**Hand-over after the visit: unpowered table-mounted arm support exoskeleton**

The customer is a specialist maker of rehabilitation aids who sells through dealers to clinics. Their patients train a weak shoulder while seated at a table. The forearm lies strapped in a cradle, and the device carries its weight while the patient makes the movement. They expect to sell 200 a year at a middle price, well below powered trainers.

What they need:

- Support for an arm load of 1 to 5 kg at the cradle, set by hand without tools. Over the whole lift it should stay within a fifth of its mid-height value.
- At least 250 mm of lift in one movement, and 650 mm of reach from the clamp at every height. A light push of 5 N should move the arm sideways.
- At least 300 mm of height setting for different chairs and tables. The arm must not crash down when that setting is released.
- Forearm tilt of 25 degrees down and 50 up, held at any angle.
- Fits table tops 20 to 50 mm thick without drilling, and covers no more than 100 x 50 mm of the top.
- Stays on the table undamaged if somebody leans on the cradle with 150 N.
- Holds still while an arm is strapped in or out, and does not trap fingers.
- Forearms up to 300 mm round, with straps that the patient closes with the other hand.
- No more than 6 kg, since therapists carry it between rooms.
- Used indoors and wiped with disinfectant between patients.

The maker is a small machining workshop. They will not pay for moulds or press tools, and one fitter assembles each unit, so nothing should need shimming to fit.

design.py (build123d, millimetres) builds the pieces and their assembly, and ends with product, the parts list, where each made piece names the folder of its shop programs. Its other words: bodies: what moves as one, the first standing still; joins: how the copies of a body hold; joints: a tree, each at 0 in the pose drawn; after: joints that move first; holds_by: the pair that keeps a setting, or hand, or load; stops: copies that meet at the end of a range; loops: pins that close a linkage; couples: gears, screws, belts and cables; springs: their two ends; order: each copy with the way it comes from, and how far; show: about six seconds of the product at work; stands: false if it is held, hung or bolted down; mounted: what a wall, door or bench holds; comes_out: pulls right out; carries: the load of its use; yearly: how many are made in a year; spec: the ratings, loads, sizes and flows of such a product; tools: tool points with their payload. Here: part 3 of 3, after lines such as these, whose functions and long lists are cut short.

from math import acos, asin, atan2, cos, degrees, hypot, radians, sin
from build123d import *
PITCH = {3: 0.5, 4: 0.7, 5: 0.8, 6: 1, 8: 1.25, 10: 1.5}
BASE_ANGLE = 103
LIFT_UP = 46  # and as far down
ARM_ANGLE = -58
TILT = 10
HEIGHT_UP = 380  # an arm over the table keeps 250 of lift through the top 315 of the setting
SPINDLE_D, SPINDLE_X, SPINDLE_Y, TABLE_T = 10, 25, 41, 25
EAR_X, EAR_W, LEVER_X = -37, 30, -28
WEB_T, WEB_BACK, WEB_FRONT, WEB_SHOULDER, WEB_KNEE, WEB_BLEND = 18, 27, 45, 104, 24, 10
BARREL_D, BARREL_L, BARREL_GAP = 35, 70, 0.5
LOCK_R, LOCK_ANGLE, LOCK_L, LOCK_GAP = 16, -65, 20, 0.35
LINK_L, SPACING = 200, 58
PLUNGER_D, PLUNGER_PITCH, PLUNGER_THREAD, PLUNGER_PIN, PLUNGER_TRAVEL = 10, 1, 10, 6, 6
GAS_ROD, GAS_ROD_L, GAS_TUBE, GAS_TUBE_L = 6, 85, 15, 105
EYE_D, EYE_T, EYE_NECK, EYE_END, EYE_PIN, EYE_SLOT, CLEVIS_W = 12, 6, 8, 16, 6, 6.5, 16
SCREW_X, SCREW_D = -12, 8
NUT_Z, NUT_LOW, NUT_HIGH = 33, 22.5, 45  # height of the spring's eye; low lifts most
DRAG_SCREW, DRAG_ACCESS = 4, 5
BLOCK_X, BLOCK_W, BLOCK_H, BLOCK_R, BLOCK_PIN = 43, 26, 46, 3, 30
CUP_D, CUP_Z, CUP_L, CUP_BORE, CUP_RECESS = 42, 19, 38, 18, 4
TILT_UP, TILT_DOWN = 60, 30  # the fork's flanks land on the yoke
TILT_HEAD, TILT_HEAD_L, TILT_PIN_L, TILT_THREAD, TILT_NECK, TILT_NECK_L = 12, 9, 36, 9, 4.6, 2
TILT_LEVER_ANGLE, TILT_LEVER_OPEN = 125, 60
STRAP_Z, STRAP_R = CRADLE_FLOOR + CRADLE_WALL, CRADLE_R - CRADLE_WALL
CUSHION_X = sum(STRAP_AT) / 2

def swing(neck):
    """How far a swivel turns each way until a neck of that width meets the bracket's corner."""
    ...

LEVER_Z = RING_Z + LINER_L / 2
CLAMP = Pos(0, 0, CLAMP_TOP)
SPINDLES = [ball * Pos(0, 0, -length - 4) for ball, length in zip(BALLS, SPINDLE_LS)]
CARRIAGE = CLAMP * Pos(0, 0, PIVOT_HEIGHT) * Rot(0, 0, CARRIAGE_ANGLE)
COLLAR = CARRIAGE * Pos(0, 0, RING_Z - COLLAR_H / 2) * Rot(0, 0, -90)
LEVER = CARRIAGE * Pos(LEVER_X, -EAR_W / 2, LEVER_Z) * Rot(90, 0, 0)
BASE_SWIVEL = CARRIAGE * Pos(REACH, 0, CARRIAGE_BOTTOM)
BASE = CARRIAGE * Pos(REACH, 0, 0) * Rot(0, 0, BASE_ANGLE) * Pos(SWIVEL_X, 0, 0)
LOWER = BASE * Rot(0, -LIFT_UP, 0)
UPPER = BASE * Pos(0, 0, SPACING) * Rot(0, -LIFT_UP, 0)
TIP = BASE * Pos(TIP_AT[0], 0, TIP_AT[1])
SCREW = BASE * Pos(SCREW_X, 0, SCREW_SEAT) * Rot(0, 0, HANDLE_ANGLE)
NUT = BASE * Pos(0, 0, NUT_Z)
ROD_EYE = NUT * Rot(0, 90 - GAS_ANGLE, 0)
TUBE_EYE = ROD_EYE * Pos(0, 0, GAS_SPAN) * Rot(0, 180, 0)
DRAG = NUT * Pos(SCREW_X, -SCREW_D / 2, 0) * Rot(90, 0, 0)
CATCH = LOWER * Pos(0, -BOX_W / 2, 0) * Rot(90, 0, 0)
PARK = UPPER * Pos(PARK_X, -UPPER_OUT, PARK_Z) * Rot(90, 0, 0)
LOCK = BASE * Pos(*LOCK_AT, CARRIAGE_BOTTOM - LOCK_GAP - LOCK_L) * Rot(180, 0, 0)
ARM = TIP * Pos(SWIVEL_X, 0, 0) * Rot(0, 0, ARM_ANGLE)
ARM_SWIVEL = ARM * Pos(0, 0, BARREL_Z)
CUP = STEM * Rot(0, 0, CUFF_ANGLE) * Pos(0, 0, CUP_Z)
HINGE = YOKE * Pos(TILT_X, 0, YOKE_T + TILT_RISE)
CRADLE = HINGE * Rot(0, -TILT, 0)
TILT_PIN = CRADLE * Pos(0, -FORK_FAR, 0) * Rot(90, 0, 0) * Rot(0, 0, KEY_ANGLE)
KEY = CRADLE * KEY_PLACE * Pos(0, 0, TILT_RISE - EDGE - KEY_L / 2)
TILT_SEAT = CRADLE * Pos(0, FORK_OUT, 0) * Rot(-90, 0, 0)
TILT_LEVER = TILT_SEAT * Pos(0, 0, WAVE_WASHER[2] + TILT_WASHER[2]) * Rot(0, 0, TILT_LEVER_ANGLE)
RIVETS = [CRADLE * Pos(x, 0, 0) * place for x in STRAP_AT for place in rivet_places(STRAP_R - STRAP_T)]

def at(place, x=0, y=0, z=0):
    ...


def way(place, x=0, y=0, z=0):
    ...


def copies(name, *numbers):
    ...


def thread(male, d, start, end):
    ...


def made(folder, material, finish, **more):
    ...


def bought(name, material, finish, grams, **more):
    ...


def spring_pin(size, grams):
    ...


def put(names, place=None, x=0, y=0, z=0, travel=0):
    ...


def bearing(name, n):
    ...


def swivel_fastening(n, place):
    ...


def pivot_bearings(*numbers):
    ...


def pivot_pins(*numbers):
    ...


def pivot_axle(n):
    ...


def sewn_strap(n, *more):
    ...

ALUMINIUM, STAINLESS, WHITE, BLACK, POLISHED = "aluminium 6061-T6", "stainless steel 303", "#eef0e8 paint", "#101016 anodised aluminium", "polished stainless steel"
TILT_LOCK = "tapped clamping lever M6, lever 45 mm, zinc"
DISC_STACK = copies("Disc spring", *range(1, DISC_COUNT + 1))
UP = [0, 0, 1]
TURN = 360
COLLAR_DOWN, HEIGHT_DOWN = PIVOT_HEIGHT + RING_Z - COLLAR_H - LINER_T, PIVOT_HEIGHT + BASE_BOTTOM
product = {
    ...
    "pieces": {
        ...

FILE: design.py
        "Drag screw": bought("set screw with nylon tip M4 x 6, socket 2", "steel, 45H", "blackened steel", 0.3, threads=[thread(True, DRAG_SCREW, (0, 0, 1), (0, 0, 6))]),  # 0.2 N m, with thread lock
        "Thrust washer": bought("hardened thrust washer AS 0619, 6 x 19 x 1", "bearing steel 100Cr6", "steel", 2),
        "Disc spring": bought("disc spring DIN 2093 A, 12.5 x 6.2 x 0.7, 660 N", "spring steel 51CrV4", "blackened spring steel", 0.51),
        "Stop sleeve": made("stop_sleeve", STAINLESS, "stainless steel"),
        "Top bush": bought("flanged plain bush 10 x 12 x 7, flange 18, plastic", "filled pa6 with solid lubricant", "dark grey plastic", 0.55),
        "Tail bush": bought("flanged bush ISO 2795 6 x 10 x 6, flange 14 x 2, oil-filled", "sintered bronze", "bronze", 3),
        "Tilt bush": bought("plain bush 6 x 8 x 6, plastic", "filled pa6 with solid lubricant", "dark grey plastic", 0.2),
        "Handle rod": made("handle_rod", STAINLESS, POLISHED),
        "Handle": made("handle", "PA12", "#d3263a plastic"),
        "Rod pin": spring_pin("3 x 14", 0.5),
        "Handle pin": spring_pin("3 x 40", 1.4),
        "Tube barrel": made("tube_barrel", ALUMINIUM, BLACK),
        "Tube socket": made("tube_socket", ALUMINIUM, "#7d8699 anodised aluminium"),
        "Socket screw": {"bought": "ISO4762 M5x25"},  # with thread lock
        "S-tube": made("s_tube", "stainless steel 304", POLISHED),
        "Socket pin": spring_pin("4 x 26", 1.5),
        "Tube plug": made("tube_plug", STAINLESS, POLISHED),
        "Plug pin": spring_pin("4 x 20", 1.2),
        "Cuff stem": made("cuff_stem", STAINLESS, POLISHED),
        "Stem pin": spring_pin("4 x 18", 1.1),
        "Cuff bearing inner": {"bought": "BEARING 608"},
        "Cuff bearing outer": {"bought": "BEARING 608"},
        "Cuff spacer": made("cuff_spacer", ALUMINIUM, "aluminium"),
        "Circlip": bought("shaft circlip DIN 471 8 x 0.8, groove 7.6 x 0.9", "spring steel", "blackened spring steel", 0.24, flexible=True),
        "Cuff barrel": made("cuff_barrel", ALUMINIUM, BLACK),
        "Yoke": made("yoke", ALUMINIUM, WHITE),
        "Yoke screw": {"bought": "ISO10642 M3x10"},  # with thread lock
        "Cradle": made("cradle", "PA12", "white plastic"),
        "Cradle fork": made("cradle_fork", ALUMINIUM, WHITE),
        "Fork screw": {"bought": "ISO10642 M3x10"},  # with thread lock
        "Friction washer": bought("friction washer 6.1 x 16 x 1, vulcanised fibre", "vulcanised fibre", "grey plastic", 0.2),
        "Tilt pin": made("tilt_pin", STAINLESS, "stainless steel", threads=[thread(True, 6, (0, 0, TILT_THREAD - TILT_PIN_L), (0, 0, -TILT_PIN_L))]),  # thread greased
        "Key pin": spring_pin("3 x 20", 0.7),
        "Wave washer": {"bought": "DIN137 M6"},
        "Tilt washer": {"bought": "ISO7089 M6"},
        "Tilt lock nut": bought(TILT_LOCK, "mild steel", "blackened steel", 4.8, threads=[thread(False, 6, (0, 0, 0), (0, 0, 10))]),
        "Tilt lever": bought(TILT_LOCK, "zinc die casting", "silver powder coat", 20),
        "Strap": made("strap", "fabric", "#14141f fabric"),  # its whole outside is loop; it opens for the arm
        "Hook tape": made("hook_tape", "fabric", "black fabric"),  # cut from hook tape 100 wide
        "Rivet": bought("semi-tubular rivet 4 x 6, large flat head 9 x 0.7, for leather and webbing", "brass C260", "nickel", 0.9, set=True),
        "Cushion": made("cushion", "foam", "black fabric"),  # cut from self-adhesive closed-cell padding, which wipes clean and is peeled off to renew it
        "Pull tab": made("pull_tab", "PA12", "white plastic"),
        "Strap stay": made("strap_stay", "PA12", "white plastic"),
    },
    "bodies": {
        "frame": ["Clamp body-1"],
        "clamp screw": ["Clamp screw-1", "Thrust pad-1", "Foot pad-1"],  # the pad swivels on its ball, and stands still on the table
        "long clamp screw": ["Long clamp screw-1", "Thrust pad-2", "Foot pad-2"],
        "safety collar": ["Safety collar-1", "Collar screw-1"],  # its screw is slackened to move it
        "lever": ["Lever stud-1", "Clamping lever-1"],  # lifted, the lever turns on its stud
        "carriage": ["Carriage-1", "Carriage liner-1", "Lever washer-1", *copies("Bore circlip", 1, 2), *copies("Swivel bearing outer", 1, 2)],
        "base bracket": ["Base bracket-1", "Swivel pin-1", "Carriage spacer-1", "Swivel bush-1", "Dome nut-1", "Top bush-1", "Tail bush-1", *copies("Swivel bearing inner", 1, 2), *copies("Pivot bearing outer", 1, 2, 5, 6),
                         "Stop sleeve-1"],  # the sleeve stands loose round the lift screw
        "swivel lock": ["Swivel lock screw-1"],
        "lift screw": ["Lift screw-1", "Screw keeper-1", "Keeper pin-1", "Handle rod-1", "Handle-1", "Rod pin-1", "Handle pin-1", "Thrust washer-1", *DISC_STACK],
        "lift nut": ["Lift nut-1", "Eye pin-1", "Drag screw-1"],
        "lower link": ["Lower box-1", "Catch plate-1", *copies("Catch rivet", 1, 2, 3), *copies("Pivot hub", 1, 2), *copies("Pivot pin", 1, 2, 3, 4), *copies("Pivot bearing inner", 1, 2, 3, 4)],
        "upper link": ["Upper channel-1", "Plunger body-1", "Plunger nut-1", "Spring anchor-1", "Eye pin-2", *copies("Stop pad", 1, 2), *copies("Pivot axle", 1, 2), *copies("Pivot bearing inner", 5, 6, 7, 8),
                       *[c for name in ("Pivot thimble", "Axle screw", "Anchor screw") for c in copies(name, 1, 2, 3, 4)]],
        "spring tube": ["Gas spring tube-1"],
        "spring rod": ["Gas spring rod-1"],
        "parking plunger": ["Parking plunger-1"],
        "tip bracket": ["Tip bracket-1", "Swivel pin-2", "Swivel spacer-1", "Swivel bush-2", "Dome nut-2", *copies("Swivel bearing inner", 3, 4), *copies("Pivot bearing outer", 3, 4, 7, 8)],
        "swing arm": ["Tube barrel-1", "Tube socket-1", "S-tube-1", "Socket pin-1", "Tube plug-1", "Plug pin-1", "Cuff stem-1", "Stem pin-1", "Cuff spacer-1", "Circlip-1", *copies("Socket screw", 1, 2), *copies("Swivel bearing outer", 3, 4), *copies("Cuff bearing inner", 1, 2)],
        "yoke": ["Cuff barrel-1", "Yoke-1", *copies("Yoke screw", 1, 2, 3), *copies("Cuff bearing outer", 1, 2), *copies("Tilt bush", 1, 2), *copies("Friction washer", 1, 2)],
        "cradle": ["Cradle-1", "Cradle fork-1", "Tilt pin-1", "Key pin-1", "Wave washer-1", "Tilt washer-1", "Cushion-1", "Strap stay-1", *copies("Strap", 1, 2), *copies("Hook tape", 1, 2), *copies("Pull tab", 1, 2),
                   *copies("Fork screw", 1, 2, 3, 4), *copies("Rivet", 1, 2, 3, 4)],
        "tilt lever": ["Tilt lock nut-1", "Tilt lever-1"],  # lifted, the lever turns on its nut
    },
    "joins": [
        ["Table pad-1", "Clamp body-1", "glue"], *[[f"Foot pad-{n}", f"Thrust pad-{n}", "glue"] for n in (1, 2)],
        *[[pad, "Spring anchor-1", "glue"] for pad in copies("Stop pad", 1, 2)], *[[washer, "Yoke-1", "glue"] for washer in copies("Friction washer", 1, 2)],
        ["S-tube-1", "Tube socket-1", "glue"], ["Tube plug-1", "S-tube-1", "glue"], ["Tube plug-1", "Cuff stem-1", "glue"],  # retaining compound fills the play
        *[[rivet, "Cradle-1", "stake"] for rivet in copies("Rivet", 1, 2, 3, 4)],  # the rim is rolled over in its recess
        ["Post liner-1", "Clamp body-1", "clamp"], ["Post-1", "Post liner-1", "clamp"], ["Carriage liner-1", "Carriage-1", "snap"],
        *[[pin, piece, "press"] for pin, pieces in [("Cap pin-1", ["Post-1", "Post cap-1"]), ("Rod pin-1", ["Lift screw-1", "Handle rod-1"]), ("Handle pin-1", ["Handle-1", "Handle rod-1"]), ("Socket pin-1", ["Tube socket-1", "S-tube-1"]),
                                                    ("Plug pin-1", ["S-tube-1", "Tube plug-1"]), ("Stem pin-1", ["Cuff stem-1", "Tube plug-1"]), ("Keeper pin-1", ["Lift screw-1", "Screw keeper-1"]), ("Key pin-1", ["Cradle fork-1"])] for piece in pieces],
        *[[part, piece, "press"] for piece, parts in [("Carriage-1", copies("Swivel bearing outer", 1, 2)), ("Tube barrel-1", copies("Swivel bearing outer", 3, 4)), ("Cuff barrel-1", copies("Cuff bearing outer", 1, 2)),
                                                      ("Base bracket-1", ["Top bush-1", "Tail bush-1", "Swivel bush-1", *copies("Pivot bearing outer", 1, 2, 5, 6)]), ("Clamp jaw-1", copies("Jaw nut", 1, 2)),
                                                      ("Tip bracket-1", ["Swivel bush-2", *copies("Pivot bearing outer", 3, 4, 7, 8)]), ("Lower box-1", copies("Pivot hub", 1, 2)),
                                                      ("Lift nut-1", ["Eye pin-1"]), ("Spring anchor-1", ["Eye pin-2"]), ("Yoke-1", copies("Tilt bush", 1, 2))] for part in parts],
        ["Thrust pad-1", "Clamp screw-1", "snap"], ["Thrust pad-2", "Long clamp screw-1", "snap"], ["Circlip-1", "Cuff stem-1", "snap"], *[[clip, "Carriage-1", "snap"] for clip in copies("Bore circlip", 1, 2)],
        *[["Cushion-1", f"Strap-{n}", "glue"] for n in (1, 2)], *[[f"{name}-{n}", f"Strap-{n}", "sew"] for name in ("Hook tape", "Pull tab") for n in (1, 2)], ["Strap stay-1", "Strap-2", "sew"],
    ],
    "joints": [
        *[{"name": name, "type": "screw", "on": "frame", "moves": body, "at": at(spindle), "axis": UP, "pitch": PITCH[SPINDLE_D], "range": [-5 * TURN / PITCH[SPINDLE_D], TABLE_T * TURN / PITCH[SPINDLE_D]]}
          for name, body, spindle in zip(("table clamp", "second table clamp"), ("clamp screw", "long clamp screw"), SPINDLES)],
        {"name": "safety collar", "type": "slide", "on": "frame", "moves": "safety collar", "at": at(COLLAR), "axis": UP, "range": [-COLLAR_DOWN, HEIGHT_UP], "after": {"height.slide": HEIGHT_UP}, "holds_by": ["Safety collar-1", "Post-1"]},
        {"name": "height", "type": "turn-slide", "on": "frame", "moves": "carriage", "at": at(CARRIAGE, z=LEVER_Z), "axis": UP, "range": {"slide": [-HEIGHT_DOWN, HEIGHT_UP]}, "after": {"lever": -180, "safety collar": -COLLAR_DOWN}, "holds_by": ["Carriage liner-1", "Post-1"]},

        {"name": "lever", "type": "screw", "on": "carriage", "moves": "lever", "at": at(LEVER), "axis": way(LEVER, z=-1), "pitch": PITCH[8], "range": [-EAR_W / 2 * TURN / PITCH[8], 0], "comes_out": True},
        {"name": "base swivel", "type": "hinge", "on": "carriage", "moves": "base bracket", "at": at(BASE_SWIVEL, z=BARREL_L / 2), "axis": UP, "range": [-swing(WEB_T) - BASE_ANGLE, swing(WEB_T) - BASE_ANGLE]},
        {"name": "swivel lock", "type": "screw", "on": "base bracket", "moves": "swivel lock", "at": at(LOCK), "axis": UP, "pitch": PITCH[6], "range": [0, LOCK_GAP * TURN / PITCH[6]]},  # a friction brake of about 4 N m
        {"name": "lift setting", "type": "hinge", "on": "base bracket", "moves": "lift screw", "at": at(SCREW), "axis": UP, "range": [(NUT_Z - z) * TURN / PITCH[SCREW_D] for z in (NUT_HIGH, NUT_LOW)]},
        {"name": "anchor", "type": "slide", "on": "base bracket", "moves": "lift nut", "at": at(NUT), "axis": UP, "range": [NUT_LOW - NUT_Z, NUT_HIGH - NUT_Z]},
        {"name": "lift", "type": "hinge", "on": "base bracket", "moves": "upper link", "at": at(UPPER), "axis": way(BASE, y=-1), "range": [-2 * LIFT_UP, 0], "holds_by": "load"},  # the arm balances the gas spring; without it the link rests on its upper stop
        {"name": "lower pivot", "type": "hinge", "on": "base bracket", "moves": "lower link", "at": at(LOWER), "axis": way(BASE, y=-1)},
        {"name": "tip pivot", "type": "hinge", "on": "upper link", "moves": "tip bracket", "at": at(TIP, z=SPACING), "axis": way(BASE, y=-1)},
        {"name": "spring eye", "type": "hinge", "on": "upper link", "moves": "spring tube", "at": at(TUBE_EYE), "axis": way(BASE, y=-1)},
        {"name": "spring stroke", "type": "slide", "on": "spring tube", "moves": "spring rod", "at": at(TUBE_EYE, z=EYE_END + GAS_TUBE_L), "axis": way(TUBE_EYE, z=1)},
        {"name": "parking", "type": "slide", "on": "upper link", "moves": "parking plunger", "at": at(PARK), "axis": way(PARK, z=-1), "range": [0, PLUNGER_TRAVEL], "after": {"lift": -LIFT_UP}, "holds_by": ["Parking plunger-1", "Plunger body-1"]},
        {"name": "arm swivel", "type": "hinge", "on": "tip bracket", "moves": "swing arm", "at": at(ARM_SWIVEL, z=BARREL_L / 2), "axis": UP, "range": [-swing(BLOCK_W) - ARM_ANGLE, swing(BLOCK_W) - ARM_ANGLE]},
        {"name": "cuff swivel", "type": "hinge", "on": "swing arm", "moves": "yoke", "at": at(CUP, z=CUP_L / 2), "axis": UP},
        {"name": "cuff tilt", "type": "hinge", "on": "yoke", "moves": "cradle", "at": at(HINGE), "axis": way(HINGE, y=-1), "range": [-TILT_DOWN - TILT, TILT_UP - TILT], "after": {"tilt lock": -TILT_LEVER_OPEN}, "holds_by": ["Cradle fork-1", "Friction washer-2"]},
        {"name": "tilt lock", "type": "screw", "on": "cradle", "moves": "tilt lever", "at": at(TILT_LEVER), "axis": way(TILT_LEVER, z=-1), "pitch": PITCH[6], "range": [-TILT_LEVER_OPEN, 0]},
    ],
    "loops": [{"between": ["lower link", "tip bracket"], "at": at(TIP), "axis": way(BASE, y=-1)}, {"between": ["spring rod", "lift nut"], "at": at(ROD_EYE), "axis": way(BASE, y=-1)}],
    "springs": [{"copy": "Gas spring rod-1", "from": ["lift nut", at(ROD_EYE)], "to": ["upper link", at(TUBE_EYE)]}],
    "couples": [{"follows": "anchor", "drive": "lift setting", "ratio": -PITCH[SCREW_D] / TURN, "between": ["Lift nut-1", "Lift screw-1"]}],
    "stops": [
        {"joint": "safety collar", "at": -COLLAR_DOWN, "between": ["Safety collar-1", "Post liner-1"]}, {"joint": "safety collar", "at": HEIGHT_UP, "between": ["Safety collar-1", "Carriage-1"]},
        {"joint": "height.slide", "at": -HEIGHT_DOWN, "between": ["Base bracket-1", "Clamp body-1"]}, {"joint": "height.slide", "at": HEIGHT_UP, "between": ["Carriage liner-1", "Post cap-1"]},
        *[{"joint": "lift", "at": end, "between": ["Stop pad-1", "Lower box-1"]} for end in (-2 * LIFT_UP, 0)],
        *[{"joint": "anchor", "at": z - NUT_Z, "between": ["Lift nut-1", stop]} for stop, z in (("Stop sleeve-1", NUT_LOW), ("Lift screw-1", NUT_HIGH))],
        *[{"joint": "base swivel", "at": s * swing(WEB_T) - BASE_ANGLE, "between": ["Base bracket-1", "Carriage-1"]} for s in (-1, 1)],
        *[{"joint": "arm swivel", "at": s * swing(BLOCK_W) - ARM_ANGLE, "between": ["Tube socket-1", "Tip bracket-1"]} for s in (-1, 1)],
        *[{"joint": "cuff tilt", "at": end - TILT, "between": ["Cradle fork-1", "Yoke-1"]} for end in (-TILT_DOWN, TILT_UP)],
    ],
    "order": [
        put("Clamp body-1"), put("Post liner-1", CLAMP, z=1, travel=55), put("Post-1", CLAMP, z=1, travel=60), put("Clamp bolt-3", CLAMP, y=1, travel=45), put("Table pad-1", CLAMP, z=-1, travel=20),
        {"group": "jaw", "steps": [
            put("Clamp jaw-1"), put(copies("Jaw nut", 1, 2), CLAMP, z=1, travel=20), put("Clamp screw-1", CLAMP, z=-1, travel=45), put("Long clamp screw-1", CLAMP, z=-1, travel=45),
            put(copies("Thrust pad", 1, 2), CLAMP, z=1, travel=15), put(copies("Foot pad", 1, 2), CLAMP, z=1, travel=10)]},
        put("@jaw", CLAMP, y=1, travel=60), put(copies("Clamp bolt", 1, 2), CLAMP, y=1, travel=40),
        put("Safety collar-1", CLAMP, z=1, travel=560), put("Collar screw-1", COLLAR, y=-1, travel=35),
        {"group": "carriage", "steps": [
            put("Carriage-1"), put("Bore circlip-1", CARRIAGE, z=-1, travel=15), put(bearing("Swivel", 1), CARRIAGE, z=-1, travel=15), put("Carriage spacer-1", CARRIAGE, z=1, travel=70),
            put("Bore circlip-2", CARRIAGE, z=1, travel=15), put(bearing("Swivel", 2), CARRIAGE, z=1, travel=15),
            put("Carriage liner-1", CARRIAGE, z=1, travel=55), put("Lever washer-1", LEVER, z=1, travel=10), put(["Lever stud-1", "Clamping lever-1"], LEVER, z=1, travel=40)]},
        {"group": "base", "steps": [
            put("Base bracket-1"), put("Swivel bush-1", BASE, z=-1, travel=15), put("Tail bush-1", BASE, z=-1, travel=15), put("Stop sleeve-1", BASE, z=1, travel=95), put("Top bush-1", BASE, z=1, travel=15), *pivot_bearings(1, 2, 5, 6)]},
        {"group": "tip", "steps": [put("Tip bracket-1"), put("Swivel bush-2", TIP, z=-1, travel=15), *pivot_bearings(3, 4, 7, 8)]},
        {"group": "gas spring", "steps": [
            put(["Gas spring tube-1", "Gas spring rod-1"]), put("Lift nut-1", BASE, x=-1, travel=25), put("Eye pin-1", BASE, y=1, travel=20), put("Spring anchor-1", UPPER, z=1, travel=30), put("Eye pin-2", BASE, y=1, travel=35),
            put(copies("Stop pad", 1, 2), UPPER, z=-1, travel=10)]},
        {"group": "shroud", "steps": [
            put("Upper channel-1"), put(["Plunger body-1", "Parking plunger-1"], PARK, z=1, travel=15), put("Plunger nut-1", PARK, z=-1, travel=12),
            put("@gas spring", UPPER, z=-1, travel=60), put(copies("Anchor screw", 1, 2, 3, 4), UPPER, z=1, travel=15)]},
        {"group": "box", "steps": [put("Lower box-1"), put(copies("Pivot hub", 1, 2), LOWER, y=-1, travel=50), put("Catch plate-1", CATCH, z=1, travel=10), put(copies("Catch rivet", 1, 2, 3), CATCH, z=1, travel=15)]},
        # With the nut wound down, the gas spring goes in at its full length and the channel stands 6 degrees over the top of its lift; a hand's 70 N press it down for the tip's axle.
        # With the link closed, the nut is wound up to the hole in the cheek for its drag screw
        {"group": "link", "steps": [
            put("@base"), put("@shroud", BASE, x=1, travel=60), *pivot_axle(1), put("Lift screw-1", BASE, z=1, travel=120),
            *[put(part, BASE, z=-1, travel=18) for part in ("Thrust washer-1", *DISC_STACK, "Screw keeper-1")], put("Keeper pin-1", SCREW, y=1, travel=20),
            put("@box", BASE, x=1, travel=70), *pivot_pins(1, 2), put("@tip", TIP, x=1, travel=70), *pivot_pins(3, 4), *pivot_axle(2), put("Drag screw-1", DRAG, z=1, travel=30),
            put("Handle rod-1", BASE, z=1, travel=20), put("Rod pin-1", SCREW, y=1, travel=20), put("Handle-1", BASE, z=1, travel=30), put("Handle pin-1", SCREW, x=-1, travel=55)]},
        {"group": "cuff barrel", "steps": [put("Cuff barrel-1"), put(bearing("Cuff", 1), CUP, z=-1, travel=12)]},
        {"group": "yoke", "steps": [put("Yoke-1"), put("Tilt bush-1", HINGE, y=-1, travel=12), put("Tilt bush-2", HINGE, y=1, travel=12)]},
        {"group": "swing arm", "steps": [
            put("Tube barrel-1"), put(bearing("Swivel", 3), ARM, z=-1, travel=15), put("Swivel spacer-1", ARM, z=1, travel=70), put(bearing("Swivel", 4), ARM, z=1, travel=15),
            put("Tube socket-1", ARM, x=1, travel=20), put(copies("Socket screw", 1, 2), ARM, x=1, travel=40), put("S-tube-1", ARM, x=1, travel=30), put("Socket pin-1", ARM, y=1, travel=30),
            put("Tube plug-1", ARM, x=1, travel=30), put("Plug pin-1", ARM, y=1, travel=25), put("Cuff stem-1", ARM, x=1, travel=25), put("Stem pin-1", ARM, z=-1, travel=22),
            put("@cuff barrel", CUP, z=1, travel=45), put("Cuff spacer-1", CUP, z=1, travel=35), put(bearing("Cuff", 2), CUP, z=1, travel=16),
            put("Circlip-1", CUP, z=1, travel=8), put("@yoke", CUP, z=1, travel=10), put(copies("Yoke screw", 1, 2, 3), CUP, z=1, travel=20),
            put("Friction washer-1", HINGE, y=-1, travel=10), put("Friction washer-2", HINGE, y=1, travel=10)]},
        sewn_strap(1), sewn_strap(2, put("Strap stay-1", CRADLE, y=-0.8, z=0.6, travel=25)),
        {"group": "cradle", "steps": [
            put("Cradle-1"), put("Cradle fork-1", CRADLE, z=-1, travel=10), put(copies("Fork screw", 1, 2, 3, 4), CRADLE, z=1, travel=15),
            put("@strap 1", CRADLE, z=1, travel=40), put("@strap 2", CRADLE, z=1, travel=40), *[put(f"Rivet-{n}", place, z=1, travel=15) for n, place in enumerate(RIVETS, 1)],
            put("Cushion-1", CRADLE, x=1, travel=170)]},
        put("@carriage", CLAMP, z=1, travel=560), put("Post cap-1", CLAMP, z=1, travel=25), put("Cap pin-1", CLAMP, x=1, travel=35),
        put("@link", BASE, x=1, travel=45), *swivel_fastening(1, BASE), put("Swivel lock screw-1", BASE, z=-1, travel=25),
        put("@swing arm", TIP, x=1, travel=45), *swivel_fastening(2, TIP),
        put("@cradle", CUP, z=1, travel=25), put("Tilt pin-1", TILT_PIN, z=1, travel=48), put("Key pin-1", KEY, z=1, travel=22),
        *[put(parts, TILT_SEAT, z=1, travel=12) for parts in ("Wave washer-1", "Tilt washer-1", ["Tilt lock nut-1", "Tilt lever-1"])],
    ],
    "tools": [{"on": "Cradle-1", "at": at(CRADLE, x=CUSHION_X, z=STRAP_Z), "payload_kg": 5}],
    "carries": [{"on": ["Cradle-1"], "newtons": 50, "at": at(CRADLE, x=CUSHION_X, z=STRAP_Z)}],
    "stands": False,
    "mounted": ["Clamp body-1", "Table pad-1"],  # the table top is pinched between the two pads
    "show": [
        {"move": {"lever": -180, "height.slide": 60, "safety collar": 60, "tilt lock": -TILT_LEVER_OPEN}, "seconds": 0.8},
        {"move": {"lever": 0, "lift": -45, "cuff tilt": -10}, "seconds": 1.1},
        {"move": {"base swivel": -45, "arm swivel": 60, "cuff swivel": -50}, "seconds": 1.4},
        {"move": {"lift": -70, "base swivel": -20, "arm swivel": -20, "cuff swivel": 30, "cuff tilt": 30}, "seconds": 1.4},
        {"move": {"lift": 0, "base swivel": 0, "arm swivel": 0, "cuff swivel": 0, "cuff tilt": 0}, "seconds": 1.3},
        {"move": {"tilt lock": 0}, "seconds": 0.3},
    ],
    "spec": {
        "grams": 5500,
        "loads": [{"on": "Cradle-1", "newtons": 50, "way": [0, 0, -1], "at": at(CRADLE, x=CUSHION_X, z=STRAP_Z)}],
    },
}
